**Kick-off memo: prison corridor patrol robot**

Prisons are short of night staff. They need a wheeled robot that patrols cell corridors, looks through cell windows, sends pictures to the control room and lets an officer talk to a prisoner. We will build ten a year. It is a premium product: reliability comes before cost. We are a small special-machine builder with no welding shop, and ten a year won't pay for steel moulds.

Targets:
- Cruise at 1.1 m/s on smooth indoor floors and 5° ramps, for 5 hours per charge.
- On patrol: at most 1,050 mm wide, 1,050 mm long and 1,700 mm high. Turn round in a corridor 1,600 mm wide.
- Mass 75 kg.
- Cell windows are centred 900 to 1,100 mm above the floor. Bring a 1.5 kg camera set to them on one side, moving it 125 mm outward from its patrol position.
- Turn the forward view 90° to either side within 2 s, without turning the vehicle.
- Stop within 0.5 m from full speed. Stop for people standing or lying in its way, and on any contact.
- Survive a hand leaning with 170 N on its farthest side or front overhang, and a 400 N foot on a low front corner.
- No cable within a prisoner's reach, and no screw there that an ordinary tool opens.
- With power dead, staff must be able to push it away.

It must use the charger already in the corridors: a floor tongue 40 mm high and 250 mm long. At its tip are two spring contacts, 34 mm apart and 35 mm above the floor. The robot backs onto it.

## Design

Axes: x to the robot's left, y to the rear, z up from the ground. It drives toward −y.

## Reaching a cell window without filling the corridor

The cameras need height, 125 mm of outward travel and a narrow patrol position.

| Option | Result at the brief's limits |
|---|---|
| Cameras fixed at full reach | Tip at 697 from the centre line, base edge at 355: 1,052 wide. Just over the limit, and the cameras can't move outward |
| Swinging arm, 400 mm of height | A 400 arm swung ±30° carries 270 N (boom and hand): 108 Nm at its pivot, and the tip wanders 54 mm |
| Crosswise boom on a vertical lift, cameras on a slide | 935 wide with the cameras in; straight motion. Chosen |

The lift travels 400. The video camera moves from 826 to 1,226 high and the depth camera from 742 to 1,142, so each covers all windows. The column ends at 792, inside the base, and a 120 × 60 × 3 mast rises out of it with the boom.

## Turning in 1,600 mm

Two driven wheels turn the robot about the middle of their axle. The boom's far corner is 580 across and 397 behind that point: radius 703, so it needs 1.41 m. Car-type steering with the same 410 wheelbase and 45° of lock puts the turning point 410 to the side. The corner then sweeps 2.1 m; turning the other way, the base still needs about 1.8 m.

Two unsprung swivel castors carry the rear. The middle front castor is sprung: at the foot of a 5° ramp it must rise 14 mm nose first. In reverse it swings forward, 230 ahead of the axle, and must rise 230 × tan 5° = 20 mm; it has 23. An unsprung one would lift the drive wheels there.

Its springs are soft, 2.8 N/mm each, and at 20 mm the castor presses with 215 N. With the centre of mass an estimated 115 behind the axle, the rear castors then take (819 × 115 + 215 × 230) / 380 = 378 N, and 819 − 215 − 378 = 226 N stays on the drive wheels. Springs of 5 N/mm would press with 384 N and lift the drive wheels off the floor.

The long travel has a price. Driving forward, the castor runs 160 ahead of the axle; if the nose dips by all 23 mm, the front edge sinks 331 × 23 / 160 = 48 mm, and it runs only 46 above the floor.

## What each axis needs and has

I size for an estimated 83.5 kg.

| Axis | Needs | Has |
|---|---|---|
| Each wheel | Ramp 83.5 × 9.81 × sin 5° = 71 N, rolling about 16 N: 4.4 Nm | 0.48 Nm × 25 × 0.9 = 10.8 Nm |
| Lift | About 100 N of boom | Rated 300 N at 50 mm/s |
| Lift, holding | 100 + 170 = 270 N | Brake on the screw: 0.5 × 2π / 0.005 = 628 N |
| Head pan | 4 kg × (0.17 m)² × 3.5 rad/s² = 0.4 Nm, to reach 60°/s in 0.3 s | 2 Nm |
| Camera slide | Friction only | 50 N, stalls near 100 N |

The second brake sits on the ball screw itself, so a broken belt doesn't drop the boom. The slide is weak on purpose: it has no brake and can be pushed back.

Each axle runs in two 6004 bearings, so the gearbox carries no wheel load. With half the robot on one wheel, 410 N × 37 mm on a 20 mm axle gives 19 MPa.

A 170 N hand on the fully extended cameras, 697 out, puts 118 Nm on the carriage. Blocks 110 apart on two rails take about 540 N each; they are rated 11.4 kN. The 110 × 40 × 5 channel sees 170 × 637 / 27,600 = 3.9 MPa at the mast's edge.

The robot stays upright. Tipping sideways over a castor swung inward, 180 from the centre line, the hand on the fully extended cameras, 697 out, gives 88 Nm against about 132 Nm of weight, taking only 75 kg. Forward, the hand on the light band gives 170 × 394 = 67 Nm about the drive axle, against about 85 Nm.

## A face that turns, and a neck that carries cables

Panning the whole head turns camera and light band together. A hollow shaft with a 28 bore passes the cables. Leaning on the light band gives 170 × 244 = 41 Nm at the neck, or about 1 kN on each 6008 bearing, 41 apart. A stainless bow behind the band takes the pull into the cheeks.

## People in the way

A level scanner at 166 high sees legs and bodies. A second one, tilted 12° up, watches the boom's path. Rubber safety edges run round front and rear, and pressure pads cover the boom's underside. Wheel brakes of 0.5 Nm give 2 × 0.5 × 25 / 0.1 = 250 N, or 3.0 m/s²: 0.2 m from full speed, about 0.35 m with reaction time. Down a 5° ramp (250 − 71) N / 83.5 kg = 2.1 m/s² is left, so about 0.43 m; brakes of 0.4 Nm would take about 0.55 m there.

The rear stop button sits 20 inside the bumper, which yields 18, so a wall can't press it. A key-turned cable control on top releases both wheel brakes without power.

## Pieces that ten a year can pay for

| Family | Material | Process and what it asks |
|---|---|---|
| Large shells | ABS, mostly 3 mm | Vacuum forming on cheap tools; 3° draft, edges trimmed on a router |
| Flat covers, ribs, ear plates | ABS | Laser cutting; the rear cover is bent hot |
| Visor, windows | Polycarbonate | Formed or laser-cut |
| Bumper carriers, pod, head shell, cheeks, collar | PA12 | Powder printing; no tools |
| Tray, decks, brackets | Aluminium 5052-H32, mostly 2 and 3 mm | Laser and bend, with pressed-in nuts instead of welding |
| Column, mast, posts | 6063-T6 sections | Sawn, drilled; precise seats milled |
| Wheel brackets, carriage, housings, beam | 6061-T6 | Milled, turned or sawn |
| Axles | Steel C45 | Turned, keyways milled |

Two 40 × 12 bars under the 3 mm tray take the wheel loads. Motor, hub and wheel drop out as one unit on two M8 screws.

Bought: motors, guides, ball screw, wheels, castors, scanners, computer, drives, safety relay and a 25.6 V, 40 Ah battery.

## Cables and charging

Six cables reach the boom through a drag chain inside the base, then run inside the mast and behind the beam. The head's cables part at one coupling. Two plated copper contacts, 34 apart, hang under the floor from 22 to 84 high. A printed cover on two pin-hex screws hides their leads. The charger's tongue passes under the rear bumper at 46 and meets them 210 in.

## Building and servicing it

The tray gets ties, rear castors, drives and bumpers from below; the front castor comes with the deck. The lift is built on the bench and lowered in, followed by motor, deck, posts, electronics, roof and neck. Shells come next, then battery, boom, collar and finished head. The battery slides out behind a rear hatch. With the boom raised, and hatch and rear cover off, a side housing comes away alone and opens up lift and electronics. Two screws release the head.

## Check against the brief

| Target | Verdict |
|---|---|
| Ten a year, no welding, no steel moulds | Met |
| Cost | Not costed |
| 1.1 m/s | Met by the drives: 105 rpm at the wheel, 2,630 of the motor's 3,000. Missed in a 1,600 corridor: a wall within 700 of the boom's tip holds the robot to 0.25 m/s |
| 5 h | To be tested: 1,024 Wh × 0.8 / 160 W = 5.1 h with a new battery. A fade of 3% takes it below 5 h, so a larger one has to be worked out |
| 5° ramps | Met nose first. To be tested in reverse: the front castor needs 20 mm and has 23, and about 226 N stays on the drive wheels |
| 1,050 × 1,050 × 1,700 | Met: 935 wide, 928 long, 1,500 high |
| Turn in 1,600 | Met: 1,410 |
| 75 kg | Missed: that was the budget by groups; with the safety gear I estimate 83.5 kg, to be weighed |
| Windows, 1.5 kg, 125 out | Met |
| Pictures and talk | Cameras, speaker, microphones and Wi-Fi are in the model. Not shown: speech through a cell door, and radio coverage, which must be surveyed |
| View 90° in 2 s | Met by calculation: about 1.8 s |
| Stop within 0.5 m | To be tested: about 0.35 m on the level and 0.43 m down a 5° ramp. Test for pitching too: the nose may dip on the front castor, at worst until the front edge touches the floor |
| Stop for people | Missed in part: an arm thrust out late is not seen, and a hand flat on the floor lies below scanner and edge. The rest is to be tested |
| Stop on any contact | Missed in part: flanks, light band and the boom's sides have no edge. Scanners and speed limits guard them |
| 170 N hand | Beam and tipping hold; the extended camera arm, light band and head joints to be tested. First work out the pod's single carriage and its four M3 screws: they take 170 × 0.252 = 43 Nm |
| 400 N foot | To be tested: estimated 22 MPa and 1.5 mm at the bumper corner |
| No cable in reach | Met above the floor sheet, and at the charging contacts. Missed underneath: the leads of the bumper edges run in the open there |
| Tamper-proof screws | Met on the outer shells, and at the pod's back, which lies open while the cameras are out. Missed in part underneath: the screws within reach are pin-hex, but a plain spanner can get at the drive wheels' nuts, and perhaps at the front castor's |
| Push with power dead | The brakes release without power; the push needed to turn both gearboxes is to be tested |
| Existing charger | Met in height, length and contact position. Its width, voltage and current aren't in the brief |

The missing edges keep the robot narrow and its shells plain. The price is slow driving, 0.25 m/s, within an arm's reach of a wall. That isn't enough: striking an arm must stop the robot too.

## Still to be done

The model that follows has none of these changes yet. All six items hold up its release.

1. Hand on the floor: yielding contact guards close to the floor and close round the wheels, clear of the charger's tongue. The front castor's must ride up with the floor: fixed to the frame, it would strike a 5° ramp, which rises 23 mm just ahead of the castor's swing and 29 mm at the front edge. Test them on ramps.
2. Missing edges: contact pads on flanks, light band and the boom's sides. Work out their thickness from the stop at 0.25 m/s; 115 mm of width is free.
3. Tampering: covers over the bumper edges' leads underneath; work out their shape between the castors' swing and the charger's tongue. Guards or special nuts for the drive wheels and the front castor.
4. Ask the buyer: are 83.5 kg plus guards, pads and a larger battery acceptable, and 0.25 m/s in a 1,600 corridor? What are the charger's width, voltage and current?
5. Dipping nose: work out the pitch under braking, and keep the front edge off the floor. Stopping the front castor at 21 mm would limit the sinking to 43 mm; otherwise the edge must sit higher.
6. Battery and camera slide: work out a larger battery; to run 5 h after a fade of 20%, it needs 160 × 5 / (0.8 × 0.8) = 1,250 Wh when new. Work out the pod's carriage and its screws under the 170 N hand, and strengthen them if they don't hold.

design.py (build123d, millimetres) builds the pieces and their assembly, and ends with product, the parts list, where each made piece names the folder of its shop programs. Its other words: bodies: what moves as one, the first standing still; joins: how the copies of a body hold; joints: a tree, each at 0 in the pose drawn; stops: copies that meet at the end of a range; couples: gears, screws, belts and cables; rolls: how it runs on the floor; springs: their two ends; cables: drawn only; order: each copy with the way it comes from, and how far; show: about six seconds of the product at work; along: threaded on before the wire is fixed; yearly: how many are made in a year; spec: the ratings, loads, sizes and flows of such a product; drives: what moves each axis; tools: tool points with their payload; unit: two parts of one bought reducer or screw. Part 1 of 6:

FILE: design.py
"""Prison corridor patrol robot. It faces -y; +x is its own left. Shells and frame sheets are built about the floor under the middle of the base."""

import math
from functools import cache

from build123d import *


YEARLY = 10
FULL = 10000  # a corner radius as large as its two sides allow
WALL = 3  # formed and printed shells
SKIN = 2  # formed overlays and windows
BOND, THIN_BOND = 0.2, 0.1  # glue line between two curved shells, and on a rim or a nearly flat face
SEAM = 0.6  # gap between two shells that lie edge to edge
DRAFT = 3  # degrees, on formed walls

# Side housings: outlines are (y, z, corner radius)
SIDE_X, SIDE_HALF, SIDE_TOP, SIDE_REAR = 256, 338, 810, 425
SIDE_OUTLINE = [(-337, -20, 45), (SIDE_REAR, -20, 45), (SIDE_REAR, SIDE_TOP, 50), (-211, SIDE_TOP, 85), (-312, 400, 1500)]
SIDE_CROWN, SIDE_CROWN_AT, SIDE_ROUND = 6500, (-150, 290), 26
SKIRT_Z, SKIRT_LOW = 79, 48
HOUSING_TRIM = [(-400, SKIRT_Z), (-132, SKIRT_Z, 12), (-120, SKIRT_LOW, 12), (178, SKIRT_LOW, 12), (214, SKIRT_Z, 12), (480, SKIRT_Z), (480, 408), (198, 410, 20), (121, 337, 20),
                (-160, 338, 26), (-103, 659, 50), (208, 684, 8), (196, 860), (-400, 860)]
PANEL_TRIM = [(-185, 315, 20), (480, 315), (480, 860), (170, 860), (175, 705, 20), (-122, 682, 20)]
SLASH, SLASH_T = [(480, 500), (480, 529), (190, 529, 4), (212, 500, 4)], 3.5
WALL_T = 4  # flat inner wall that closes each housing
WALL_OUTLINE = [(-295.5, 234), (SIDE_REAR - 0.4, 234), (SIDE_REAR - 0.4, SIDE_TOP - 0.4, 50), (-210.6, SIDE_TOP - 0.4, 85), (-281.5, 515, 4), (-295.5, 515)]
WALL_WINDOW = [(-135, 285, 30), (385, 285, 30), (385, 750, 30), (-135, 750, 30)]
BEACON_AT, BEACON_D, BEACON_H, BEACON_Z = (288, -95), 64, 66, 818

# Nose and lower panel: outlines are (x, z, corner radius)
NOSE_Y, NOSE_FRONT, NOSE_HALF, NOSE_TOP = -300, -399, 255, 515
NOSE_CROWN, NOSE_CROWN_AT, NOSE_ROUND = 5000, (0, 160), 15
LOWER_PANEL = [(232, 176, 5), (227, 490, 5), (78, 490, 3), (54, 312, 14)]
INSERT_TRIM = [(53.4, 312.6, 13.4), (78, 494, 3)]
NOSE_WINDOW = [(205, 196, 20), (205, 470, 20), (100, 470, 8), (100, 292, 8)]
SCANNER_WINDOW, SCANNER_Z, BEZEL = (96, 66), 443, (5, 1.5)  # the bezel's width and height
FLOOR_SLOT, FLOOR_SCAN_Z = (340, 18), 166  # the floor scanner looks out in the shadow of the lower panel
SLOT_Z, SLOT_L, SLOT_W = (215, 250, 284), 256, 7
SONAR_AT, SONAR_PITCH, SONAR_D = (145, 309), 26, 16
KEY_AT, KEY_D = (-150, 414), 19
LAMP_AT, LAMP_D = (140, 119), 12

# Bumpers: half outlines are (x, y, corner radius)
BUMPER_Z, BUMPER_H = 46, 32
FRONT_BUMPER = [(150, -416, 300), (339, -397, 110), (355, -170, FULL), (355, -136)]
REAR_BUMPER = [(327, 443, 60), (341, 258)]
EDGE_D, EDGE_WALL, EDGE_Z = 25, 3, BUMPER_Z + BUMPER_H / 2  # the rim is a hollow rubber safety edge of this depth
BUMPER_W, BUMPER_WALL, BUMPER_GRIP = 18, 3.5, 12  # the carrier behind it
FRONT_LUGS = [((110, -350), (110, -391)), ((232, -205), (327, -205))]  # each post and where its rib meets the carrier
REAR_LUGS = [((148, 398), (148, 418)), ((232, 236), (314, 272))]
LEDGE_AT, LEDGE_T = (200, -290), 5  # the ledge that closes each front corner is a foothold
CORNER_WEB_T, CORNER_WEB_Y, CORNER_WEB_TOP = 14, (-292, -196), 150  # this web hangs it on the tray's wall
CORNER_RIBS, CORNER_RIB_T = [((259, -275), (312, -345)), ((259, -283), (326, -283))], 8  # under the ledge

# Torso: rows are (z, half width, reach to the front, fullness, reach to the back, fullness) about the parting
TORSO_Y, TORSO_LOW, TORSO_TOP = -159.5, 516, 1160
TORSO_ROWS = [(480, 249, 217, 4.2, 80, 4), (580, 249, 220, 4, 78, 4), (680, 247, 221, 3.7, 75, 4), (780, 241, 218, 3.4, 71, 4), (880, 229, 209, 3.2, 65, 3.8),
              (980, 209, 195, 3.1, 57, 3.4), (1080, 182, 179, 3, 48, 3), (1180, 149, 160, 3, 38, 2.6)]
COLLAR_ROWS = [(780, 241, 221, 2.1, 71, 4), (880, 229, 221, 2.1, 65, 3.8), (980, 209, 220, 2.1, 57, 3.4), (1080, 182, 217, 2.15, 48, 3), (1180, 149, 213, 2.25, 38, 2.6),
               (1280, 110, 208, 2.3, 30, 2.2)]
COLLAR_TOP, COLLAR_R = 1192, 144
SHIELD = [(26, 821, FULL), (66, 864, FULL), (108, 985, FULL), (128, 1110, FULL), (130, 1220)]
CHEST_OPENING = [(22, 836, FULL), (54, 870, FULL), (94, 985, FULL), (127, 1100, 250), (132, 1220)]  # below the window the chest runs on behind the shield's edge
SHIELD_TONGUE, SHIELD_TONGUE_W = [(-379, 839), (-369.4, 839, 1), (-369.4, 833), (-367, 826), (-364.5, 826), (-364.5, 845, 3), (-379, 845)], 28  # (y, z)
CHEST_WINDOW = [(44, 1036, FULL), (98, 1085, 2)]
CHEST_PANE = [(50, 1028, FULL), (112, 1092, 6)]
FLANK_TURN = 55  # flank and belly are drawn from this angle off the front; their outlines are (across, z, corner radius)
FLANK_TRIM = [(92, TORSO_LOW), (140, TORSO_LOW), (138, 760, FULL), (156, 850, FULL), (142, 1010, FULL), (116, 1154, 46), (32, 1154, 46), (2, 1000, FULL), (-30, 809),
              (-19, 809), (8, 911, 40), (82, 911, 40), (93, 700, FULL)]
BELLY_TRIM = [(141, TORSO_LOW), (257, TORSO_LOW), (234, 680, FULL), (190, 830, FULL), (155, 850, 2), (139, 760, FULL)]
STRIP_W = 36  # flat strip on the torso's parting

# Head: loops are (y, z); the ear's loop has a point for each point of the profile
NECK_Y, NECK_D = -235, 146
HEAD_PROFILE = [(-394, 1216), (-437, 1245), (-457, 1300), (-446, 1364), (-413, 1420), (-358, 1463), (-290, 1486), (-215, 1494), (-150, 1487), (-113, 1450),
                (-118, 1390), (-143, 1318), (-185, 1250), (-245, 1220), (-325, 1214)]
EAR_LOOP = [(-378, 1243), (-404, 1256), (-411, 1300), (-389, 1354), (-358, 1394), (-320, 1416), (-268, 1431), (-210, 1440), (-160, 1444), (-129, 1436),
            (-134, 1390), (-158, 1333), (-194, 1283), (-240, 1252), (-312, 1243)]
CHEEK_ROWS = [(92, -0.02), (110, 0.03), (127, 0.22), (140, 0.56), (149, 1)]  # (x, share of the way from profile to ear)
CHEEK_SEAM = [(96, -60), (118, 420)]  # (x, distance along the visor's rim)
HEAD_CROWN = 6
EAR_FLOOR = 144
EAR_UPPER = [(-357, 1379, 3), (-143, 1379, 3), (-136, 1434, 8), (-235, 1430, FULL), (-325, 1410, FULL)]
EAR_LOWER = [(-381, 1345, 3), (-399, 1303, 6), (-392, 1290, 6), (-394, 1254, 14), (-246, 1257, 40), (-196, 1295, FULL), (-164, 1345, 3)]
EAR_RIB_Y, EAR_RIB_H = (-366, -156), 11  # the louvre in the dark slash
EAR_PAD_Y, EAR_PAD_D, LINER_T, EAR_T = (-423.5, -390), 22, 2, 3
VISOR_CHIN, VISOR_TILT = (0, -432, 1232), 45  # the plane of the visor's rim
HEAD_WALL, VISOR_LEDGE = 4.5, 14
BAND_Z, BAND_END = 1288, -424
BAND_X, BAND_T, BAND_SCREW_Y, BAND_TIP_Y, FLUTE_PITCH, SIDE_FLUTES = 150, 12, (-417, -400), -386, 16, (-455, -440)
BAND_GROOVE, CARRIER_T, LED_T = (4.5, 12), 2, 2  # depth and height of the groove, and what lies in it
CARRIER_END = [(-600, 8), (-407, 8), (-393, 3, 2)]  # half of it, as (y, height from its middle)
BAND_INNER = [(60, -473, 300), (BAND_X, -464, 40), (BAND_X, -330)]
BAND_TIP = [(BAND_END, -7.5), (-398, -6, 20), (BAND_TIP_Y, 0, 2), (-398, 6, 20), (BAND_END, 7.5)]
BAND_SIDE = [(-500, -17.5), (-450, -17.5), (BAND_END, -10), (BAND_END, 10), (-450, 17.5), (-500, 17.5)]  # (y, height from its middle)

# Boom: outlines are (x, z, corner radius)
BOOM_Y, BOOM_HALF, BOOM_LOW, BOOM_TOP, BOOM_ROUND, BOOM_TIP = 226, 86, 826, 961, 12, -580
BOOM_OUTLINE = [(-630, 680, 25), (-457, 626, 19), (-414, BOOM_LOW, 15), (252, BOOM_LOW, 25), (280, BOOM_TOP, 25), (-630, BOOM_TOP, 25)]
BOOM_TRIM = [(BOOM_TIP, 580), (320, 580), (320, 990), (-488, 990), (-488, 952, 11), (-543, 926, 45), (-543, 828, 11), (BOOM_TIP, 828, 3)]
CAP_PROFILE = [(-549, 829), (-476, 829), (-476, 953), (-549, 953, 66)]
CAP_X, CAP_LOW, FINGER_GAP = -508, 646, 25  # the wall that closes the hook, and its step back from the pod
POD_X, POD_HALF, POD_Z = -572, 40, (678, 884)
POD_CHANNEL_X, POD_CHANNEL_Z, POD_CHANNEL_DEPTH = (-534, -518), (692, 868), 2.5  # runs down both sides of the pod
PAD_W, PAD_T, PAD_GAP = 82, 10, 1  # one pressure-sensitive pad is the whole underside of each half, from the hook's tip to the far end
PAD_TRIM = [(BOOM_TIP, 560), (197, 560), (254, 838), (BOOM_TIP, 838)]


# Base frame
PLATE, SHEET = 3, 2  # aluminium sheet
FLOOR_Z, TRAY_X, TRAY_Y, TRAY_TOP, TONGUE = 100, 252, (-295, 406), 275, (236, -365)
FLOOR_TOP, TRAY_WINDOWS = FLOOR_Z + PLATE, ((10, 130), (200, 350))
DECK_Z, DECK_Y, DECK_LOW = 230, (-294, -8), 192
BULKHEAD_Y, FRONT_PANEL_Y, REAR_FRAME_Y = -156, -296, 412
FRONT_PANEL_TOP, RETURN_X, RETURN_DEPTH, RETURN_FOOT = 500, 240, (20, 100), 25  # the front panel's sides are folded back, this far at the top and on the deck
TOP_DECK_Z, COVER_Z, COVER_Y, COVER_SEAM, HATCH_TOP = 795, 803, 418, 325, 409
PROFILE, POST_X = 30, 85  # slotted aluminium profile
CASTOR_X, CASTOR_Y, CASTOR_D, CASTOR_TRAIL, CASTOR_HOLES = 210, 325, 75, 30, (51.5, 61.5)
FRONT_CASTOR_AT, CASTOR_BRACKET_X, CASTOR_BRACKET_Y = (0, -280, 125), (60, 96), (-320, -225)
ROCKER_PIVOT, ROCKER_TRAIL, ROCKER_PIN, SWING = (0, -20, -75), 35, 22, (-3, 24)  # the front castor gives 23; the foot of a 5 degree ramp takes 20 in reverse
CASTOR_SPRING_AT, CASTOR_SPRING_Z, CASTOR_SPRING = (27, 44), (-80, -14), (1.8, 16, 78)  # wire, outside, free length
BATTERY_SIZE, BATTERY_Y, CRADLE_T, STRAP_Y, STRAP_W = (260, 146, 230), 331, 1.5, (295, 367), 25
CHARGE_AT, CHARGE_SIZE, CONTACT_X = (0, 210), (60, 40, 80), 17
CONTACT_COVER_Y, CONTACT_COVER_LOW = (236.5, 256), 74  # behind the contacts' screws, and well above the charger's tongue
FAN_AT, STOP_AT, REAR_CAMERA_AT, REAR_SONAR_AT, SPEAKER_Z = (140, 600), (0, 688), (0, 600), (145, 470), 300
TORSO_STOP_ROW, STOP_L, STOP_HOLE = 6, 40, 22.4  # standard 22 mm panel hole
WELL_D, WELL_DEPTH = 83, 19  # sinks the rear stop button until it lies 20 inside the bumper
RESET_AT, RESCUE_AT, RELEASE_AT = ((x, 348, TOP_DECK_Z + SHEET) for x in (-45, 0, 45))  # on top, within reach when the back stands at a wall
KEY_WAY_D, RELEASE_L, BOWDEN_X = 28, 70, 180  # the Bowden cables come down beside the battery
SCANNER_EYE, SCANNER_TILT, SCANNER_PLANE = (0, -336, 448), -12, 68  # it looks up: its plane passes the lowered boom's heights 800 to 2400 ahead
FLOOR_EYE, HOOD_R, HOOD_FLANGE = (0, -354, FLOOR_SCAN_Z), 31, 8  # the floor scanner hangs head down, and looks level

# Wheel drives
AXLE_Y, AXLE_Z, WHEEL_D, WHEEL_X = -85, 100, 200, (258, 302)
TIE_SIZE, TIE_Y = (488, 40, 12), 69  # a flat bar under the floor, before and behind the axle
TIE_LOW = FLOOR_Z - TIE_SIZE[2]
BRACKET_X, BRACKET_T, BRACKET_LOW, BRACKET_TOP = 181, 25, TIE_LOW - 25, AXLE_Z + 35
BRACKET_MID = BRACKET_X + BRACKET_T / 2
BRACKET_OUTLINE = [(89, BRACKET_LOW, 4), (89, TIE_LOW, 2), (35, TIE_LOW, 7), (35, BRACKET_TOP, 9)]  # (y from the axle, z, corner radius)
FLANGE, PILOT, BOLT_CIRCLE = 60, 50, 70  # motor flange: 60 square, pilot 50, four holes on 70
HUB_BEARING, HUB_X = (20, 42, 12), (213, 237)  # 6004
PILOT_L, AXLE_ROOM = 3, 2  # the axle's end runs this far clear of the gearbox's pilot
HOUSING_FLANGE_T, HOUSING_END, AXLE_X, GEAR_SHAFT_D = 8, 254, (BRACKET_X + PILOT_L + AXLE_ROOM, 326), 14
WHEEL_KEY, WHEEL_KEY_X = (6, 32), 278
WHEEL_MOTOR_L, LIFT_MOTOR_L = 158, 122
RELEASE_LEVER = (60, 42 - WHEEL_MOTOR_L)  # where the wire pulls the brake's lever: above the axis, and behind the flange
LEVER_X, LEVER_Z = BRACKET_X + RELEASE_LEVER[1], AXLE_Z + RELEASE_LEVER[0]
SHEATH_STOP_X, SHEATH_STOP_HALF, STOP_THREAD, ADJUSTER = 90, 22, 8.5, (30, 12)  # the adjuster's thread and head

# Skirt ribs: outlines are (x, y, corner radius)
SKIRT_RIB_Z, RIB_X, RIB_BAY_X, RIB_BAY_Y = 158, TRAY_X + 0.5, WHEEL_X[1] + 5, (-192, 12)  # the wheel turns in the bay
SKIRT_RIB = [(RIB_X, -290, 5), (RIB_X, RIB_BAY_Y[0], 5), *[(RIB_BAY_X, y, 12) for y in RIB_BAY_Y], (RIB_X, RIB_BAY_Y[1]), (RIB_X, 230, 5), (300, 390, 5), (SIDE_HALF, 390), (SIDE_HALF, -290)]
RIB_SLOT_Y, RIB_SLOT_H = (-240, -203), 8  # in the tray's wall, for the front hook; the other two catch its windows
RIB_HOOK = [(5, 2), (-3.5, 2, 1), (-3.5, -6), (-5.5, -10, 1), (-14, -10, 3), (-14, 18, 5), (5, 18)]  # from the wall's outside, and from the front edge of its opening

# Boom lift
LIFT, OVERRUN = 400, 4  # stroke, and the way on to each buffer
COLUMN_Y, COLUMN_SECTION, COLUMN_TOP, SEAT = 147.5, (150, 50, 6), 792, 0.5
WEB_Y = COLUMN_Y - COLUMN_SECTION[2]
RAIL_X, RAIL_Z, RAIL_L, RAIL_PITCH, BLOCK_Z, BLOCK_HOLES = 60, 500, 580, 60, (245, 355), 26  # size 15 rail
CARRIAGE_Y, CARRIAGE_T, CARRIAGE_Z = COLUMN_Y - SEAT + 28, 10, (212, 384)
SCREW_Y, SCREW_Z, SCREW_L, LEAD = WEB_Y + SEAT - 25, 180, 500, 5
NUT_Z, NUT_BRACKET_H, NUT_SLOT = 215, 30, (36, 208, 652)
MAST_SECTION, MAST_Z, MAST_CABLE_Z = (120, 60, 3), (285, 945), (372, 905)
MAST_Y = CARRIAGE_Y + CARRIAGE_T
DOWEL_SLOT = (8, 6.03)  # length and width: of each pair of dowels the left one locates the mast, and the right one only clocks it
BELT_PITCH, BELT_W = 3, 9  # HTD 3M
LIFT_TEETH, LIFT_PULLEY_Z, LIFT_MOTOR_Z = (40, 20, 85), 142, 150  # teeth on the screw, the motor and the belt
LIMIT_X, LIMIT_SIZE, LIMIT_PITCH = 36, (16, 28, 10), 18
LIMIT_Z = (NUT_Z - OVERRUN / 2, NUT_Z + NUT_BRACKET_H + LIFT + OVERRUN / 2)
SUPPORT_L, SUPPORT_ROWS = (25, 20), ((-6.5, 6.5), (0,))  # BK12 below, BF12 above
SUPPORT_SEAT = (42, 3, 10)  # half width, length beyond each end of a support, corner radius
BRAKE_D, BRAKE_Z = 47, (706, 738)  # on the screw itself, so that the boom doesn't hang on the belt
GUARD_X, GUARD_Y, GUARD_TOP = 34, (75, 93, 131), 153
CHAIN_X, CHAIN_Z = (90, 214), (300, 520)

# Boom beam and pod slide
REACH = 125
BEAM_SECTION, BEAM_X, BEAM_Z = (110, 40, 5), (-503, 235), 894
POD_RAIL_X, POD_RAIL_L, POD_RAIL_PITCH, POD_BLOCK_X, POD_BLOCK_L, POD_BLOCK_HOLES, POD_ARM_Z = -382, 200, 40, -320, 58, 25, 856  # miniature 15 rail
POD_ARM, POD_ARM_END, POD_SCREW_Y, POD_MOTOR_X, POD_LINK_X, POD_LEAD = (50, 48), -290, 274, -255, -297, 8
POD_ANGLE_SECTION, POD_ANGLE_W = (60, 120, 8), 40  # stock angle: it takes the lead screw's thrust, and keeps the motor square to the rail
POD_ANGLE_X = POD_MOTOR_X - POD_ANGLE_SECTION[2]
DEPTH_CAMERA_Z, POD_CAMERA_Z, DEPTH_STAND = 742, 826, 21  # the depth camera stands on two posts, 3 behind the window
DEPTH_SIZE, DEPTH_EYES, DEPTH_EYE_D, MASK_T = (104, 32, 34), (-34, 0, 34), 16, 4
POD_SWITCH_AT = (-305, MAST_Y + LIMIT_SIZE[2], POD_ARM_Z + 26)  # over the pod's block when the pod is drawn in
BOSS_FOOT, HOOK_FOOT = (44, 2), (36, 2)  # what the boom's bosses are bonded by
MAST_PLAY, PAD_LEAD_AT = 2, (85, 21)  # the pads' leads rise straight into the boom: x, and y from the parting

# Neck and head frame
NECK_PLATE_Z, NECK_PLATE_T = 1114, 6
FORK_X, FORK_PLAY, FORK_LEAD = (131, 159), 0.25, (4, 2)  # a fork at each side holds the torso by its strip: its root and tip, and the length and flare of its mouth
SPUR_Y = -120  # a spur on each side of the stop button backs the torso
NECK_PLATE = [(28, BULKHEAD_Y, 8), (32, SPUR_Y, 6), (52, SPUR_Y, 6), (64, -147, 10), (FORK_X[1], -147, 3), (FORK_X[1], -170, 3), (105, -190, 10), (105, -258, 15), (55, -302, 15)]
NECK_BEARING, NECK_BEARING_Z, NECK_BORE = (40, 68, 15), (1058, 1099), 28  # 6008
PAN, PAN_STOP, PAN_TEETH, PAN_PULLEY_Z = 90, 95, (80, 20, 106), 1121
FLAG_Z, FLAG_T, FLAG_R, STOP_R, HOME_ANGLE = 1141.2, 5, 53, 48, 145
NECK_KEY, NECK_KEY_Z, NECK_SHAFT_Z, NECK_SHAFT_D, NECK_SPIGOT_D = (6, 28), 1136, (1043, 1241), 46, 42
HEAD_HUB_Z, HEAD_HUB_D, HEAD_HUB_FLAT, NECK_FLANGE_D, NECK_FLANGE_T = (1206, 1250), 56, 26.5, 70, 14
PAN_SLOT = (-4.5, 1)  # how far the motor slides: in, to slip the belt over the flanges, and out, to tension it
HEAD_FRAME_X, HEAD_BRACKET_Y, HEAD_CAMERA_Z, TAG_Z = 92, -345, 1376, 1465
HEAD_FRAME_OUTLINE = [(-375, 1240), (-200, 1240), (-200, 1275, 10), (-160, 1418, 12), (-325, 1418, 20), (-375, 1340, 20)]
TAG_SIZE, TAG_LENS, SHADE_D = (50, 50, 16), (14, 12), 27
CHEST_CAMERA_AT = (0, -328, 1060)

# Electronics: (x, z) on the tray, and width, height, depth
BOARDS_Y, BOARDS_X, BOARDS_Z = -137, 190, (262, 774)
UNITS = {"Computer": ([(-80, 676)], (200, 130, 55)), "Radio": ([(115, 712)], (90, 64, 28)), "Converter 12 V": ([(-140, 555)], (74, 60, 30)),
         "Converter 5 V": ([(-45, 555)], (74, 60, 30)), "Motor drive": ([(x, 440) for x in (-135, -45, 45, 135)], (76, 110, 30)),
         "Safety relay": ([(118, 330)], (100, 45, 70)), "Contactor": ([(-20, 330), (30, 330)], (40, 56, 60)), "Fuse block": ([(-110, 330)], (130, 60, 45))}
UNIT_EAR = (12, 2)  # mounting flanges above and below
PORT_SIZE, PORT_WALL = (11, 10.5, 5), 1
RELAY_PORTS = ("supply", "contactor 0", "contactor 1", "rear edge", "scanner", "front edge", "torso stop", "drive 0", "drive 1", "drive 3", "controller", "rear stop", "screw brake", "boom edges",
               "floor scanner", "pod switch", "reset", "rescue", "brake release", "drive 2")
PORTS = {  # the keyed sockets on each unit's back: (across, up)
    "Computer": {name: (across, -56) for name, across in (("12 V", -80), ("tag reader", -60), ("head camera", -45), ("chest camera", -30), ("microphones", -15), ("5 V", 0), ("scanner", 15),
                                                         ("speaker", 30), ("gyro", 45), ("floor scanner", 60), ("CAN", 85))}
    | {name: (across, 56) for name, across in (("battery", -65), ("rear camera", -35), ("depth camera", 55), ("pod camera", 70), ("radio", 85))},
    "Radio": {"computer": (-30, 20), "12 V": (-30, -20)},
    "Converter 12 V": {"in": (-26, -22), "computer": (-20, 22), "radio": (0, 22), "controller": (20, 22)}, "Converter 5 V": {"in": (-24, -22), "computer": (-20, 22)},
    "Motor drive": {"safety": (-26, -46), "supply": (0, -46), "motor": (26, -46), "CAN out": (-24, 46), "CAN in": (24, 46)},
    "Safety relay": {name: (14 * (k % 7 - 3), (-14, 14, 0)[k // 7]) for k, name in enumerate(RELAY_PORTS)},
    "Contactor": {"in": (-10, 14), "out": (10, 14), "coil": (0, -14)},
    "Fuse block": {"plus": (-25, 8), "minus": (15, 8), "charger 1": (-34, -14), "charger -1": (-46, -14), "live": (50, -10), "switched": (50, 8), "relay": (5, -22), "hold": (-15, -22),
                   "12 V": (-50, 22), "5 V": (-4, 22), "pod": (8, 22), "key": (-52, -2)} | {f"drive {k}": (20 + 12 * k, 22) for k in range(4)}}
BOARD_AT, BOARD_SIZE, BOARD_HOLES, BOARD_HOLE, BOARD_LIFT = (108, 595), (130, 90, 1.6), (120, 80), 3.2, 8
SOCKETS = {"supply": (-46, -34), "CAN": (-28, -34), "computer": (-10, -34), "safety": (8, -34), "limits": (26, -34), "home": (44, -34), "key": (-57, 0), "hold": (-57, 16),
           "red beacon": (-50, 34), "blue beacon": (-40, 34), "band": (-28, 34), "lamps": (-10, 34), "fans": (8, 34), "front sonars": (26, 34), "rear sonars": (44, 34)}


FRONT, SIDE = Plane.XZ, Plane.YZ  # seen from the front (normal -y) and from the left (normal +x)
UP, DOWN, LEFT, RIGHT, AHEAD, BEHIND = (0, 0, 1), (0, 0, -1), (1, 0, 0), (-1, 0, 0), (0, -1, 0), (0, 1, 0)
ON, UNDER = (Align.CENTER, Align.CENTER, Align.MIN), (Align.CENTER, Align.CENTER, Align.MAX)
SIDES = (1, -1)


def outline(corners, grow=0):
    """The flat face inside corners (u, v) or (u, v, radius), grown all round."""
    points, arcs = [Vector(c[0], c[1]) for c in corners], []
    for k, corner in enumerate(corners):
        here, back, on = points[k], points[k - 1] - points[k], points[(k + 1) % len(points)] - points[k]
        half = math.radians(back.get_angle(on)) / 2
        run = min(corner[2] / math.tan(half), back.length / 2, on.length / 2) if len(corner) > 2 else 0
        middle = (back.normalized() + on.normalized()).normalized() * run * (1 - math.sin(half)) / math.cos(half) if run else Vector()
        arcs.append((here + back.normalized() * run, here + middle, here + on.normalized() * run))
    edges = []
    for before, arc in zip(arcs[-1:] + arcs, arcs):
        edges += [Edge.make_line(before[2], arc[0])] if (before[2] - arc[0]).length > 1e-4 else []
        edges += [Edge.make_three_point_arc(*arc)] if (arc[0] - arc[2]).length > 1e-4 else []
    face = Face(Wire(edges).offset_2d(grow, kind=Kind.INTERSECTION) if grow else Wire(edges))
    return face if face.normal_at().Z > 0 else -face


def both(half):
    """A symmetric outline from its half."""
    return [*half, *[(-c[0], *c[1:]) for c in half[::-1] if c[0]]]


def prism(plane, corners, start, end, grow=0):
    return Solid.extrude(plane.offset(start) * outline(corners, grow), plane.z_dir * (end - start))


def along_x(corners, x0, x1, grow=0):
    return prism(SIDE, corners, x0, x1, grow)


def along_y(corners, y0, y1, grow=0):
    return prism(FRONT, corners, -y1, -y0, grow)


def along_z(corners, z0, z1, grow=0):
    return prism(Plane.XY, corners, z0, z1, grow)


def folded(path, t, radius=None):
    """The section of a sheet that is bent at each corner of path, and lies to the left of it."""
    points, r = [Vector(*p) for p in path], radius or t
    ways = [(b - a).normalized() for a, b in zip(points, points[1:])]
    near, far = [], []
    for p, before, after in zip(points, ways[:1] + ways, ways + ways[-1:]):
        turn = round(before.cross(after).Z)
        q = p + Vector(0, 0, t).cross(before + after) / (1 + before.dot(after))
        near.append((p.X, p.Y, (r + t * (turn > 0)) * abs(turn)))
        far.append((q.X, q.Y, (r + t * (turn < 0)) * abs(turn)))
    return near + far[::-1]


def window(u, v, radius=10):
    return [(u[0], v[0], radius), (u[1], v[0], radius), (u[1], v[1], radius), (u[0], v[1], radius)]


def block(x, y, z):
    """A box between limits."""
    return Solid.make_box(abs(x[1] - x[0]), abs(y[1] - y[0]), abs(z[1] - z[0]), Plane((min(x), min(y), min(z))))


def at(point, axis=UP, across=None):
    """The place whose z points along axis, and whose x along across."""
    return Location(Plane(point, x_dir=across or (BEHIND if abs(axis[0]) > 0.9 else LEFT), z_dir=axis))


def rods(points, axis, d, length):
    """Cylinders that start at the points and run along axis: bosses, or holes."""
    return [Solid.make_cylinder(d / 2, length, Plane(p, z_dir=axis)) for p in points]


def bores(points, axis, d, reach=15):
    """Holes through a thin wall that lies near the points."""
    return rods(moved(points, axis, -reach), axis, d, 2 * reach)


def flipped(points):
    return [(-p[0], *p[1:]) for p in points]


def pairs(points):
    return [*points, *flipped(points)]


def moved(points, axis, distance):
    return [tuple(Vector(p) + Vector(axis) * distance) for p in points]


def round_of(radius, angles, centre=(0, 0, 0)):
    return [(centre[0] + radius * math.cos(math.radians(a)), centre[1] + radius * math.sin(math.radians(a)), centre[2]) for a in angles]


def mirrored(part, about=Plane.YZ):
    with BuildPart() as other:
        add(mirror(part, about, mode=Mode.PRIVATE))
    return other.part


def turned(profile):
    """A body of revolution about z from its (radius, z) corners."""
    with BuildPart() as body:
        with BuildSketch(Plane.XZ):
            add(outline(profile))
        revolve(axis=Axis.Z)
    return body.part


def make_ring(bore, d, length, edge=0):
    """A plain ring that stands on z = 0, its outer edges broken."""
    with BuildPart() as ring:
        Cylinder(d / 2, length, align=ON)
        if edge:
            chamfer(ring.edges().filter_by(GeomType.CIRCLE), edge)
        Hole(bore / 2)
    return ring.part


def belt_span(teeth):
    """The distance between two pulleys at which their belt is taut."""
    r1, r2 = (n * BELT_PITCH / (2 * math.pi) for n in teeth[:2])
    span = teeth[2] * BELT_PITCH / 3
    for _ in range(20):
        a = math.asin((r1 - r2) / span)
        span = (teeth[2] * BELT_PITCH - math.pi * (r1 + r2) - 2 * a * (r1 - r2)) / (2 * math.cos(a))
    return span


def dish(plane, corners, depth, edge, inset, crown=None, crown_at=(0, 0), run=10):
    """The body of a formed cover: drafted walls, a flat or domed face and a rounded edge, all inset from the outside. It runs on behind its rim."""
    with BuildPart() as body:
        extrude(plane.offset(-run) * outline(corners, run * math.tan(math.radians(DRAFT)) - inset), amount=run + depth - inset + bool(crown), taper=DRAFT)
        face = body.faces().sort_by(Axis(plane.origin, plane.z_dir))[-1]
        if crown:
            centre = plane.from_local_coords((*crown_at, depth - crown))
            add(Solid.make_sphere(crown - inset, Plane(centre, x_dir=-plane.z_dir, z_dir=UP)), mode=Mode.INTERSECT)
            face = body.faces().filter_by(GeomType.SPHERE)[0]
        fillet(face.edges(), edge - inset)
    return body.part


@cache
def side_body(inset):
    return dish(SIDE.offset(SIDE_X), SIDE_OUTLINE, SIDE_HALF - SIDE_X, SIDE_ROUND, inset, SIDE_CROWN, SIDE_CROWN_AT)


@cache
def nose_body(inset):
    return dish(FRONT.offset(-NOSE_Y), both([(NOSE_HALF, 20, 28), (NOSE_HALF, NOSE_TOP, 28)]), NOSE_Y - NOSE_FRONT, NOSE_ROUND, inset, NOSE_CROWN, NOSE_CROWN_AT)


@cache
def boom_body(inset):
    return dish(FRONT.offset(-BOOM_Y), BOOM_OUTLINE, BOOM_HALF, BOOM_ROUND, inset)


def torso_point(row, angle):
    """A point on a row's outline, whose halves lean in from the parting by the draft. Angles to 180 lie in front."""
    z, half, reach, n = row[:4] if angle <= math.pi else (*row[:2], *row[4:])
    c, s = math.cos(angle), math.sin(angle)
    r = (abs(c) ** n + abs(s) ** n) ** (-1 / n)
    return Vector((half - math.tan(math.radians(DRAFT)) * reach * r * abs(s)) * r * c, TORSO_Y - reach * r * s, z)


def torso_section(rows, k, inset, steps=24):
    """Row k as a front and a back curve, inset square to the leaning skin."""
    def point(angle):
        here = torso_point(rows[k], angle)
        along = (torso_point(rows[k], angle + 1e-3) - torso_point(rows[k], angle - 1e-3)).normalized()
        out, rise = Vector(-along.Y, along.X), torso_point(rows[min(k + 1, len(rows) - 1)], angle) - torso_point(rows[max(k - 1, 0)], angle)
        return here - out * inset * math.hypot(1, rise.dot(out) / rise.Z)
    return Wire([Edge.make_spline([point(math.pi * (half + i / steps)) for i in range(steps + 1)], parameters=list(range(steps + 1))) for half in (0, 1)])


@cache
def torso_body(inset):
    return Solid.make_loft([torso_section(TORSO_ROWS, k, inset) for k in range(len(TORSO_ROWS))])


@cache
def collar_body(inset):
    return Solid.make_loft([torso_section(COLLAR_ROWS, k, inset) for k in range(len(COLLAR_ROWS))])


def head_loop(x, share=0, inset=0, steps=45):
    """The head's outline at x, a share of the way from its profile to the ear."""
    points = [Vector(x, p[0] + (e[0] - p[0]) * share, p[1] + (e[1] - p[1]) * share) for p, e in zip(HEAD_PROFILE, EAR_LOOP)]
    curve = Edge.make_spline(points, periodic=True, parameters=list(range(len(points) + 1))).geom_adaptor()
    spots = [[Vector(*curve.Value(len(points) * k / steps + d).Coord()) for d in (0, 1e-3)] for k in range(steps)]
    fine = [p + (q - p).normalized().cross(Vector(LEFT)) * inset for p, q in spots]
    return Wire([Edge.make_spline(fine, periodic=True, parameters=list(range(steps + 1)))])


@cache
def head_body(inset):
    return Solid.make_loft([head_loop(x, 0, inset - HEAD_CROWN * (1 - (x / 105) ** 2)) for x in (-130, 0, 130)])


VISOR_PLANE = Plane(VISOR_CHIN, x_dir=LEFT, z_dir=(0, -math.sin(math.radians(VISOR_TILT)), math.cos(math.radians(VISOR_TILT))))
FLANK_PLACE = Rot(0, 0, -FLANK_TURN)


@cache
def visor_body(inset):
    return head_body(inset).transform_shape(VISOR_PLANE.forward_transform)


@cache
def flank_body(inset):
    return torso_body(inset).rotate(Axis.Z, FLANK_TURN)


def dome_y(x, z, inset):
    """Where the nose's face lies at (x, z)."""
    return NOSE_FRONT + NOSE_CROWN - math.sqrt((NOSE_CROWN - inset) ** 2 - (x - NOSE_CROWN_AT[0]) ** 2 - (z - NOSE_CROWN_AT[1]) ** 2)


# ---- Where the screws sit: the middle of the face that each head bears on, on the left side where there are two

CLEAR = {3: 3.4, 4: 4.5, 5: 5.5, 6: 6.6, 8: 9}
CLINCH_HOLE, STANDOFF_HOLE = {4: 5.4, 5: 6.4, 6: 8.7}, {3: 4.2, 4: 7.1}
PITCH = {3: 0.5, 4: 0.7, 5: 0.8, 6: 1, 8: 1.25}
CROSS = (45, 135, 225, 315)
LIFT_MOTOR_Y, PAN_MOTOR_X = SCREW_Y - belt_span(LIFT_TEETH), belt_span(PAN_TEETH)
POST_Y, CROSS_BEAM_Y, LEG_X = BULKHEAD_Y - PROFILE / 2, COLUMN_Y + PROFILE / 2, COLUMN_SECTION[0] / 2
NECK_PLATE_TOP, BEAM_Y = NECK_PLATE_Z + NECK_PLATE_T, MAST_Y - BEAM_SECTION[2]
CRADLE_TOP = FLOOR_TOP + CRADLE_T
SCANNER = Pos(SCANNER_EYE) * Rot(SCANNER_TILT, 0, 0) * Pos(0, 0, -SCANNER_PLANE)
FLOOR_SCANNER = Pos(FLOOR_EYE) * Rot(0, 180, 0) * Pos(0, 0, -SCANNER_PLANE)

CASTORS = pairs([(CASTOR_X, CASTOR_Y, FLOOR_Z)])
CASTOR_BOLTS = [(x + s * CASTOR_HOLES[0] / 2, y + t * CASTOR_HOLES[1] / 2, z - 2.5) for x, y, z in CASTORS for s in SIDES for t in SIDES]
FRONT_CASTOR_BOLTS = moved([(s * CASTOR_HOLES[1] / 2, t * CASTOR_HOLES[0] / 2, -2.5) for s in SIDES for t in SIDES], FRONT_CASTOR_AT, 1)
CASTOR_BRACKET_SCREWS = pairs([(80, y, DECK_Z) for y in (-256, -236)])
TIE_SCREWS = [(x, AXLE_Y + s * TIE_Y, TIE_LOW) for s in SIDES for x in (-230, -100, 100, 230)]
BRACKET_SCREWS = pairs([(BRACKET_MID, AXLE_Y + s * (TIE_Y + 9), BRACKET_LOW) for s in SIDES])
TIE_DOWELS = [(t * BRACKET_MID, AXLE_Y + s * (TIE_Y - 9), TIE_LOW - 6) for s in SIDES for t in SIDES]
HUB_SCREWS = [(BRACKET_X + BRACKET_T + HOUSING_FLANGE_T, AXLE_Y + u, AXLE_Z + v) for u, v, _ in round_of(BOLT_CIRCLE / 2, CROSS)]
DECK_SCREWS = [(TRAY_X, y, 207) for y in (-265, -170, -30)]
BUMPER_SCREWS = [point for lugs in (FRONT_LUGS, REAR_LUGS) for point in pairs([(*post, FLOOR_Z - BUMPER_GRIP) for post, _ in lugs])]
CORNER_SCREWS = [(TRAY_X + CORNER_WEB_T, y, 135) for y in (-277, -211)]
SHEATH_STOP_SCREWS = [(BRACKET_MID, AXLE_Y + s * 14, BRACKET_TOP + PLATE) for s in SIDES]
CROSS_BEAM_SCREWS = [(TRAY_X, CROSS_BEAM_Y, FLOOR_TOP + 3 + PROFILE / 2)]
CROSS_SLOT_SCREWS = pairs([(50, WEB_Y, CROSS_BEAM_SCREWS[0][2])])
CRADLE_SCREWS = pairs([(110, BATTERY_Y + s * 55, FLOOR_Z) for s in SIDES])
CHARGE_SCREWS = pairs([(17, CHARGE_AT[1] - 8, FLOOR_TOP)])
CONTACT_SCREWS = pairs([(CONTACT_X, CHARGE_AT[1] + CHARGE_SIZE[1] / 2 + PLATE, z) for z in (52, 72)])
CONTACT_COVER_SCREWS = pairs([(38, sum(CONTACT_COVER_Y) / 2, FLOOR_Z - BUMPER_GRIP)])
GYRO_AT = (0, -70, DECK_Z)
GYRO_SCREWS = pairs([(15, GYRO_AT[1], DECK_Z - PLATE)])
POST_FEET, POST_HEADS = pairs([(POST_X, POST_Y, DECK_Z - PLATE)]), pairs([(POST_X, POST_Y, NECK_PLATE_TOP)])
POST_SLOT_SCREWS = pairs([(POST_X, BULKHEAD_Y + SHEET, z) for z in (290, 760)])
BULKHEAD_SCREWS = [(x, BULKHEAD_Y + 18, DECK_Z + SHEET) for x in (-220, 0, 220)]
FRONT_PANEL_SCREWS = [(x, FRONT_PANEL_Y + 18, DECK_Z + SHEET) for x in (-200, -112, 112, 200)] + pairs([(RETURN_X - 14, FRONT_PANEL_Y + RETURN_DEPTH[1] - 18, DECK_Z + SHEET)])
SPEAKER_SCREWS = [(u, FRONT_PANEL_Y - 2, SPEAKER_Z + v) for u, v, _ in round_of(38, CROSS)]
SHELF_SCREWS = pairs([(52, FRONT_PANEL_Y - SHEET, 412)])
SCANNER_HOLES = pairs([(30, 0, 0)])
SCANNER_SCREWS = [tuple((SCANNER * Pos(x, y, -SHEET)).position) for x, y, _ in SCANNER_HOLES]
FLOOR_SCANNER_SCREWS = [tuple((FLOOR_SCANNER * Pos(x, y, -PLATE)).position) for x, y, _ in SCANNER_HOLES]
SCANNER_ANGLE_SCREWS = pairs([(18, FRONT_PANEL_Y - PLATE, 254)])
NOSE_SCREWS = pairs([(224, FRONT_PANEL_Y + SHEET, z) for z in (310, 465)])  # the driver passes through the bulkhead's cable ways
TORSO_SCREWS = pairs([(226, BULKHEAD_Y + SHEET, z) for z in (560, 720)])
SIDE_SCREWS = [(TRAY_X - PLATE, 345, 256), (TRAY_X - SHEET, 350, 776)]  # behind the hatch, and behind the rear cover
BOBBIN_NECK, BOBBIN_FLANGE, BOBBIN_PLAY, KEYHOLE_WAY = 12, (18, 2), 0.5, 16
BOBBIN_SCREWS = [(TRAY_X - t - BOBBIN_PLAY - BOBBIN_FLANGE[1], y, z) for t, y, z in ((PLATE, -215, 256), (SHEET, -40, 776))]
TOP_DECK_SCREWS = [(x, BULKHEAD_Y + 18, TOP_DECK_Z + SHEET) for x in (-200, 0, 200)]
HEAD_ANGLE_SCREWS = pairs([(LEG_X + 24, 119, TOP_DECK_Z + SHEET)])
HANGER_SCREWS = [(CHAIN_X[1] + s * 14, 163, TOP_DECK_Z + SHEET) for s in SIDES]
REAR_FRAME_SCREWS = [(TRAY_X, 388, z) for z in (135, 215)]
TOP_COVER_SCREWS = pairs([(225, y, COVER_Z + WALL) for y in (-30, 295)])
REAR_COVER_SCREWS = pairs([(225, 352, COVER_Z + WALL)]), pairs([(215, COVER_Y + WALL, z) for z in (432, 730)])
HATCH_SCREWS = pairs([(215, COVER_Y + WALL, z) for z in (135, 385)])
FAN_SCREWS = pairs([(FAN_AT[0] + s * 35.75, REAR_FRAME_Y, FAN_AT[1] + t * 35.75) for s in SIDES for t in SIDES])
REAR_CAMERA_SCREWS = pairs([(12, REAR_FRAME_Y, REAR_CAMERA_AT[1])])
MOUNT_SCREWS = pairs([(172, BOARDS_Y, z) for z in (280, 760)])
UNIT_HOLES = {name: [(s * (w / 2 - 10), t * (h + UNIT_EAR[0]) / 2, 0) for s in SIDES for t in SIDES if s == t or w > 150] for name, (_, (w, h, _)) in UNITS.items()}
UNIT_SCREWS = [(x + u, BOARDS_Y + UNIT_EAR[1], z - v) for name, (where, _) in UNITS.items() for x, z in where for u, v, _ in UNIT_HOLES[name]]
BOARD_SCREWS = [(BOARD_AT[0] + s * BOARD_HOLES[0] / 2, BOARDS_Y + BOARD_LIFT + BOARD_SIZE[2], BOARD_AT[1] + t * BOARD_HOLES[1] / 2) for s in SIDES for t in SIDES]

RAIL_HOLES = [RAIL_PITCH * (k - 4.5) for k in range(10)]
RAIL_SCREWS = pairs([(RAIL_X, COLUMN_Y - SEAT + 9.7, RAIL_Z + z) for z in RAIL_HOLES])
BLOCK_SCREWS = pairs([(RAIL_X + s * BLOCK_HOLES / 2, CARRIAGE_Y + 5.5, z + t * BLOCK_HOLES / 2) for z in BLOCK_Z for s in SIDES for t in SIDES])
SUPPORT_Z = SCREW_Z - SUPPORT_L[0] / 2, SCREW_Z + SCREW_L + SUPPORT_L[1] / 2
SUPPORT_SCREWS = pairs([(23, SCREW_Y - 7.5, z + row) for z, rows in zip(SUPPORT_Z, SUPPORT_ROWS) for row in rows])
BRAKE_HOLES = round_of(18, (30, 150, 270))
BRAKE_SCREWS = moved(BRAKE_HOLES, (0, SCREW_Y, BRAKE_Z[1] + PLATE), 1)
BRAKE_ANGLE_SCREWS = pairs([(14, WEB_Y - PLATE, BRAKE_Z[1] + 22)])
NUT_SCREWS = round_of(19, CROSS, (0, SCREW_Y, NUT_Z - 10))
TONGUE_SCREWS = pairs([(8, MAST_Y, NUT_Z + NUT_BRACKET_H / 2)])
MAST_SCREWS = pairs([(46, MAST_Y + MAST_SECTION[2], z) for z in (300, 355)])
MAST_DOWELS = pairs([(46, MAST_Y - 9, 325)])
MAST_BUSHES, MAST_HOLE = [(s * MAST_SECTION[0] / 2, MAST_Y + MAST_SECTION[1] / 2, z) for s, z in zip(SIDES, MAST_CABLE_Z)], 25
LIMIT_SCREWS = [(LIMIT_X, WEB_Y - LIMIT_SIZE[2], z + s * LIMIT_PITCH / 2) for z in LIMIT_Z for s in SIDES]
GUARD_SCREWS = pairs([(GUARD_X + 14, sum(GUARD_Y[:2]) / 2, FLOOR_TOP + SHEET)])
GUSSET_SCREWS = [(LEG_X + PLATE, 119, z) for z in (150, 280)]
GUSSET_FEET = pairs([(LEG_X + 24, y, FLOOR_Z) for y in (82, 128)])
ANGLE_SCREWS = [(LEG_X + PLATE, 119, 768)]
LIFT_MOTOR_SCREWS = round_of(BOLT_CIRCLE / 2, CROSS, (0, LIFT_MOTOR_Y, LIFT_MOTOR_Z - PLATE))
SADDLE_SCREWS = pairs([(61, LIFT_MOTOR_Y + s * 20, FLOOR_TOP + PLATE) for s in SIDES])
CHAIN_Y = MAST_Y + MAST_SECTION[1] / 2
CHAIN_SCREWS = [(MAST_SECTION[0] / 2 + 5, CHAIN_Y + s * 21, CHAIN_Z[0] + 20) for s in SIDES], [(CHAIN_X[1] + s * 21, CHAIN_Y - 25, CHAIN_Z[1] + 20) for s in SIDES]

BEAM_SCREWS = pairs([(40, MAST_Y + MAST_SECTION[2], BEAM_Z + s * 40) for s in SIDES])  # four M6 on an 80 square
BEAM_DOWELS = pairs([(40, BEAM_Y - 3, BEAM_Z)])
LOCATING_DOWELS, CLOCKING_DOWELS = zip(MAST_DOWELS, BEAM_DOWELS)
POD_RAIL_SCREWS = [(POD_RAIL_X + POD_RAIL_PITCH * k, MAST_Y + 5.5, POD_ARM_Z) for k in range(-2, 3)]
POD_ARM_Y = MAST_Y + 16
POD_BLOCK_SCREWS = [(POD_BLOCK_X + s * POD_BLOCK_HOLES / 2, POD_ARM_Y + 4.5, POD_ARM_Z + t * POD_BLOCK_HOLES / 2) for s in SIDES for t in SIDES]
POD_LINK_SCREWS = [(-356, POD_ARM_Y + POD_ARM[0] + PLATE, POD_ARM_Z + s * 13) for s in SIDES]
POD_NUT_SCREWS = [(POD_LINK_X - PLATE - 3.5, POD_SCREW_Y, POD_ARM_Z + s * 8) for s in SIDES]
POD_MOTOR_SCREWS = [(POD_ANGLE_X, POD_SCREW_Y + s * 15.5, POD_ARM_Z + t * 15.5) for s in SIDES for t in SIDES]  # NEMA 17
POD_PILOT_AT, POD_PILOT_HOLE = (POD_ANGLE_X, POD_SCREW_Y, POD_ARM_Z), 22.5  # for its 22 pilot
POD_ANGLE_SCREWS = [(x, BEAM_Y, POD_ARM_Z) for x in (-236, -216)]
POD_CAMERA_SCREWS = [(CAP_X - 2, BOOM_Y + s * 12, POD_CAMERA_Z) for s in SIDES] + [(CAP_X - 2 - DEPTH_STAND, BOOM_Y, DEPTH_CAMERA_Z + s * 22.5) for s in SIDES]
POD_SWITCH_SCREWS = [moved([POD_SWITCH_AT], LEFT, s * LIMIT_PITCH / 2)[0] for s in SIDES]
POD_WINDOW_SCREWS = [(POD_X, BOOM_Y + s * (POD_HALF - 10), z) for s in SIDES for z in (POD_Z[0] + 10, POD_Z[1] - 10)]
CAP_SCREWS = [(-488, MAST_Y + 10, z) for z in (897, 926)]

BOOM_BOSS_SCREWS = [(x, MAST_Y, z) for x, z in ((-425, 916), (-160, 872), (110, 916), (205, 872))]
BOOM_POSTS = [(-455, MAST_Y, 926), (-110, MAST_Y, 858), (170, MAST_Y, 880)]
BOOM_POST_L = BOOM_Y + BOOM_HALF - WALL - MAST_Y
HOOK_BOSS_AT = (-461, MAST_Y + BOOM_POST_L, 770)
BOOM_REAR_SCREWS = moved([*moved(BOOM_POSTS, BEHIND, BOOM_POST_L), HOOK_BOSS_AT], BEHIND, WALL)
PAD_LEADS = [(s * PAD_LEAD_AT[0], BOOM_Y + t * PAD_LEAD_AT[1], BOOM_LOW + 1) for s, t in ((-1, -1), (1, -1), (1, 1))]  # two in front, one behind

NECK_SCREWS = round_of(46, CROSS, (0, NECK_Y, NECK_PLATE_Z - 8))
PAN_MOTOR_SCREWS = round_of(14, CROSS, (PAN_MOTOR_X, NECK_Y, NECK_PLATE_TOP))
FLAG_W, STOP_D = 12, 12
STOP_ANGLE = 180 - PAN_STOP - math.degrees(math.asin((FLAG_W + STOP_D) / 2 / STOP_R))
STOP_PINS = round_of(STOP_R, (STOP_ANGLE, -STOP_ANGLE), (0, NECK_Y, NECK_PLATE_TOP))
CABLE_BUSHES, BUSH_HOLE = pairs([(CONTACT_X, 244, FLOOR_TOP)]) + [(-170, 390, FLOOR_TOP), (112, -230, FLOOR_TOP), (-86, -225, NECK_PLATE_TOP)], 14
HOME_SCREWS = round_of(63, (HOME_ANGLE,), (0, NECK_Y, NECK_PLATE_Z))
COLLAR_SCREWS = round_of(63, (57, 180, 303), (0, NECK_Y, COLLAR_TOP - 8))
CHEST_BRACKET_SCREWS = pairs([(12, -293, NECK_PLATE_TOP + SHEET)])
CHEST_CAMERA_SCREWS = pairs([(12, CHEST_CAMERA_AT[1] + SHEET, CHEST_CAMERA_AT[2])])
MIC_AT = (27, CHEST_CAMERA_AT[1], 1066)
HEAD_FLOOR = HEAD_HUB_Z[1] + PLATE
HEAD_LOCK_SCREWS = [(0, NECK_Y + HEAD_HUB_FLAT, HEAD_HUB_Z[0] + z) for z in (8, 22)]
FLANGE_SCREWS = round_of(28, CROSS, (0, NECK_Y, HEAD_FLOOR))
SHELL_SCREWS = pairs([(70, y, HEAD_FLOOR) for y in (-335, -290)])
HEAD_BRACKET_SCREWS = pairs([(32, -362, HEAD_FLOOR + SHEET)])
HEAD_CAMERA_SCREWS = pairs([(12, HEAD_BRACKET_Y + SHEET, HEAD_CAMERA_Z)])
TAG_SCREWS = pairs([(18, NECK_Y, TAG_Z - SHEET)])
CHEEK_SCREWS = [(138, y, z) for y, z in ((-355, 1320), (-250, 1290), (-185, 1400), (-290, 1395))]
EAR_GRIP, EAR_RIB_Z = LINER_T + EAR_T, (EAR_UPPER[0][1] + EAR_LOWER[0][1]) / 2
EAR_SCREWS = [(EAR_FLOOR + EAR_GRIP, y, EAR_RIB_Z) for y in (-335, -190)]
BAND_SCREWS = [(BAND_X + BAND_T / 2, y, BAND_Z) for y in BAND_SCREW_Y]
BAND_LEAD, BAND_LEAD_HOLE = (BAND_X, -432, BAND_Z), 4
BEACON_HOLES = round_of(22, (60, 180, 300))
BEACON_SCREWS = moved(BEACON_HOLES, (*BEACON_AT, BEACON_Z - 3), 1)


# ---- Shells of the base

def shell(body, inset, t, trim):
    """A formed skin of thickness t, inset from the body's outside, and trimmed."""
    with BuildPart() as skin:
        add(body(inset))
        add(body(inset + t), mode=Mode.SUBTRACT)
        add(trim, mode=Mode.INTERSECT)
    return skin.part


@cache
def make_left_housing():
    with BuildPart() as housing:
        add(shell(side_body, 0, WALL, along_x(HOUSING_TRIM, SIDE_X + THIN_BOND, 400)))
        add(bores([(*BEACON_AT, SIDE_TOP)], UP, 10) + bores(BEACON_SCREWS, UP, 9), mode=Mode.SUBTRACT)  # the beacon's lead and screws
    return housing.part


def make_right_housing():
    return mirrored(make_left_housing())


@cache
def make_left_panel():
    return shell(side_body, WALL + BOND, WALL, along_x(PANEL_TRIM, SIDE_X + THIN_BOND, 400))


def make_right_panel():
    return mirrored(make_left_panel())


@cache
def make_left_slash():
    """The dark rubbing strip on the side panel."""
    return shell(side_body, WALL + BOND - THIN_BOND - SLASH_T, SLASH_T, along_x(SLASH, SIDE_X + 28, 400))


def make_right_slash():
    return mirrored(make_left_slash())


BOSS_HOLE, BOSS_SPIGOT = 12, WALL_T - 0.4


def make_inner_wall():
    with BuildPart() as wall:
        add(along_x(WALL_OUTLINE, 0, WALL_T))
        add(along_x(WALL_WINDOW, 0, WALL_T), mode=Mode.SUBTRACT)
        add(bores([(0, y, z) for _, y, z in SIDE_SCREWS + BOBBIN_SCREWS], LEFT, BOSS_HOLE), mode=Mode.SUBTRACT)
    return wall.part


def make_skirt_rib():
    """Bonded inside a housing, it keeps the skirt off the wheel. It bears on the tray's wall, and its hooks slide behind that wall as the bobbins do."""
    skin = math.sqrt((SIDE_CROWN - WALL - THIN_BOND) ** 2 - (SIDE_CROWN_AT[1] - SKIRT_RIB_Z + WALL_T / 2) ** 2)
    with BuildPart() as rib:
        with BuildSketch():
            add(outline(SKIRT_RIB))
            with Locations((SIDE_HALF - SIDE_CROWN, SIDE_CROWN_AT[0])):
                Circle(skin, mode=Mode.INTERSECT)
            with Locations(*[(TRAY_X, y) for y, _ in (RIB_SLOT_Y, *TRAY_WINDOWS)]):
                add(outline(RIB_HOOK))
        extrude(amount=WALL_T / 2, both=True)
    return rib.part


def make_boss():  # for a brass insert; its spigot sits in a hole of the sheet that it is bonded to
    spigot = BOSS_HOLE / 2 - 0.15
    return turned([(3, -BOSS_SPIGOT), (spigot - 0.5, -BOSS_SPIGOT), (spigot, 0.5 - BOSS_SPIGOT), (spigot, 0), (12, 0), (12, 3), (7.5, 9), (3, 9)])
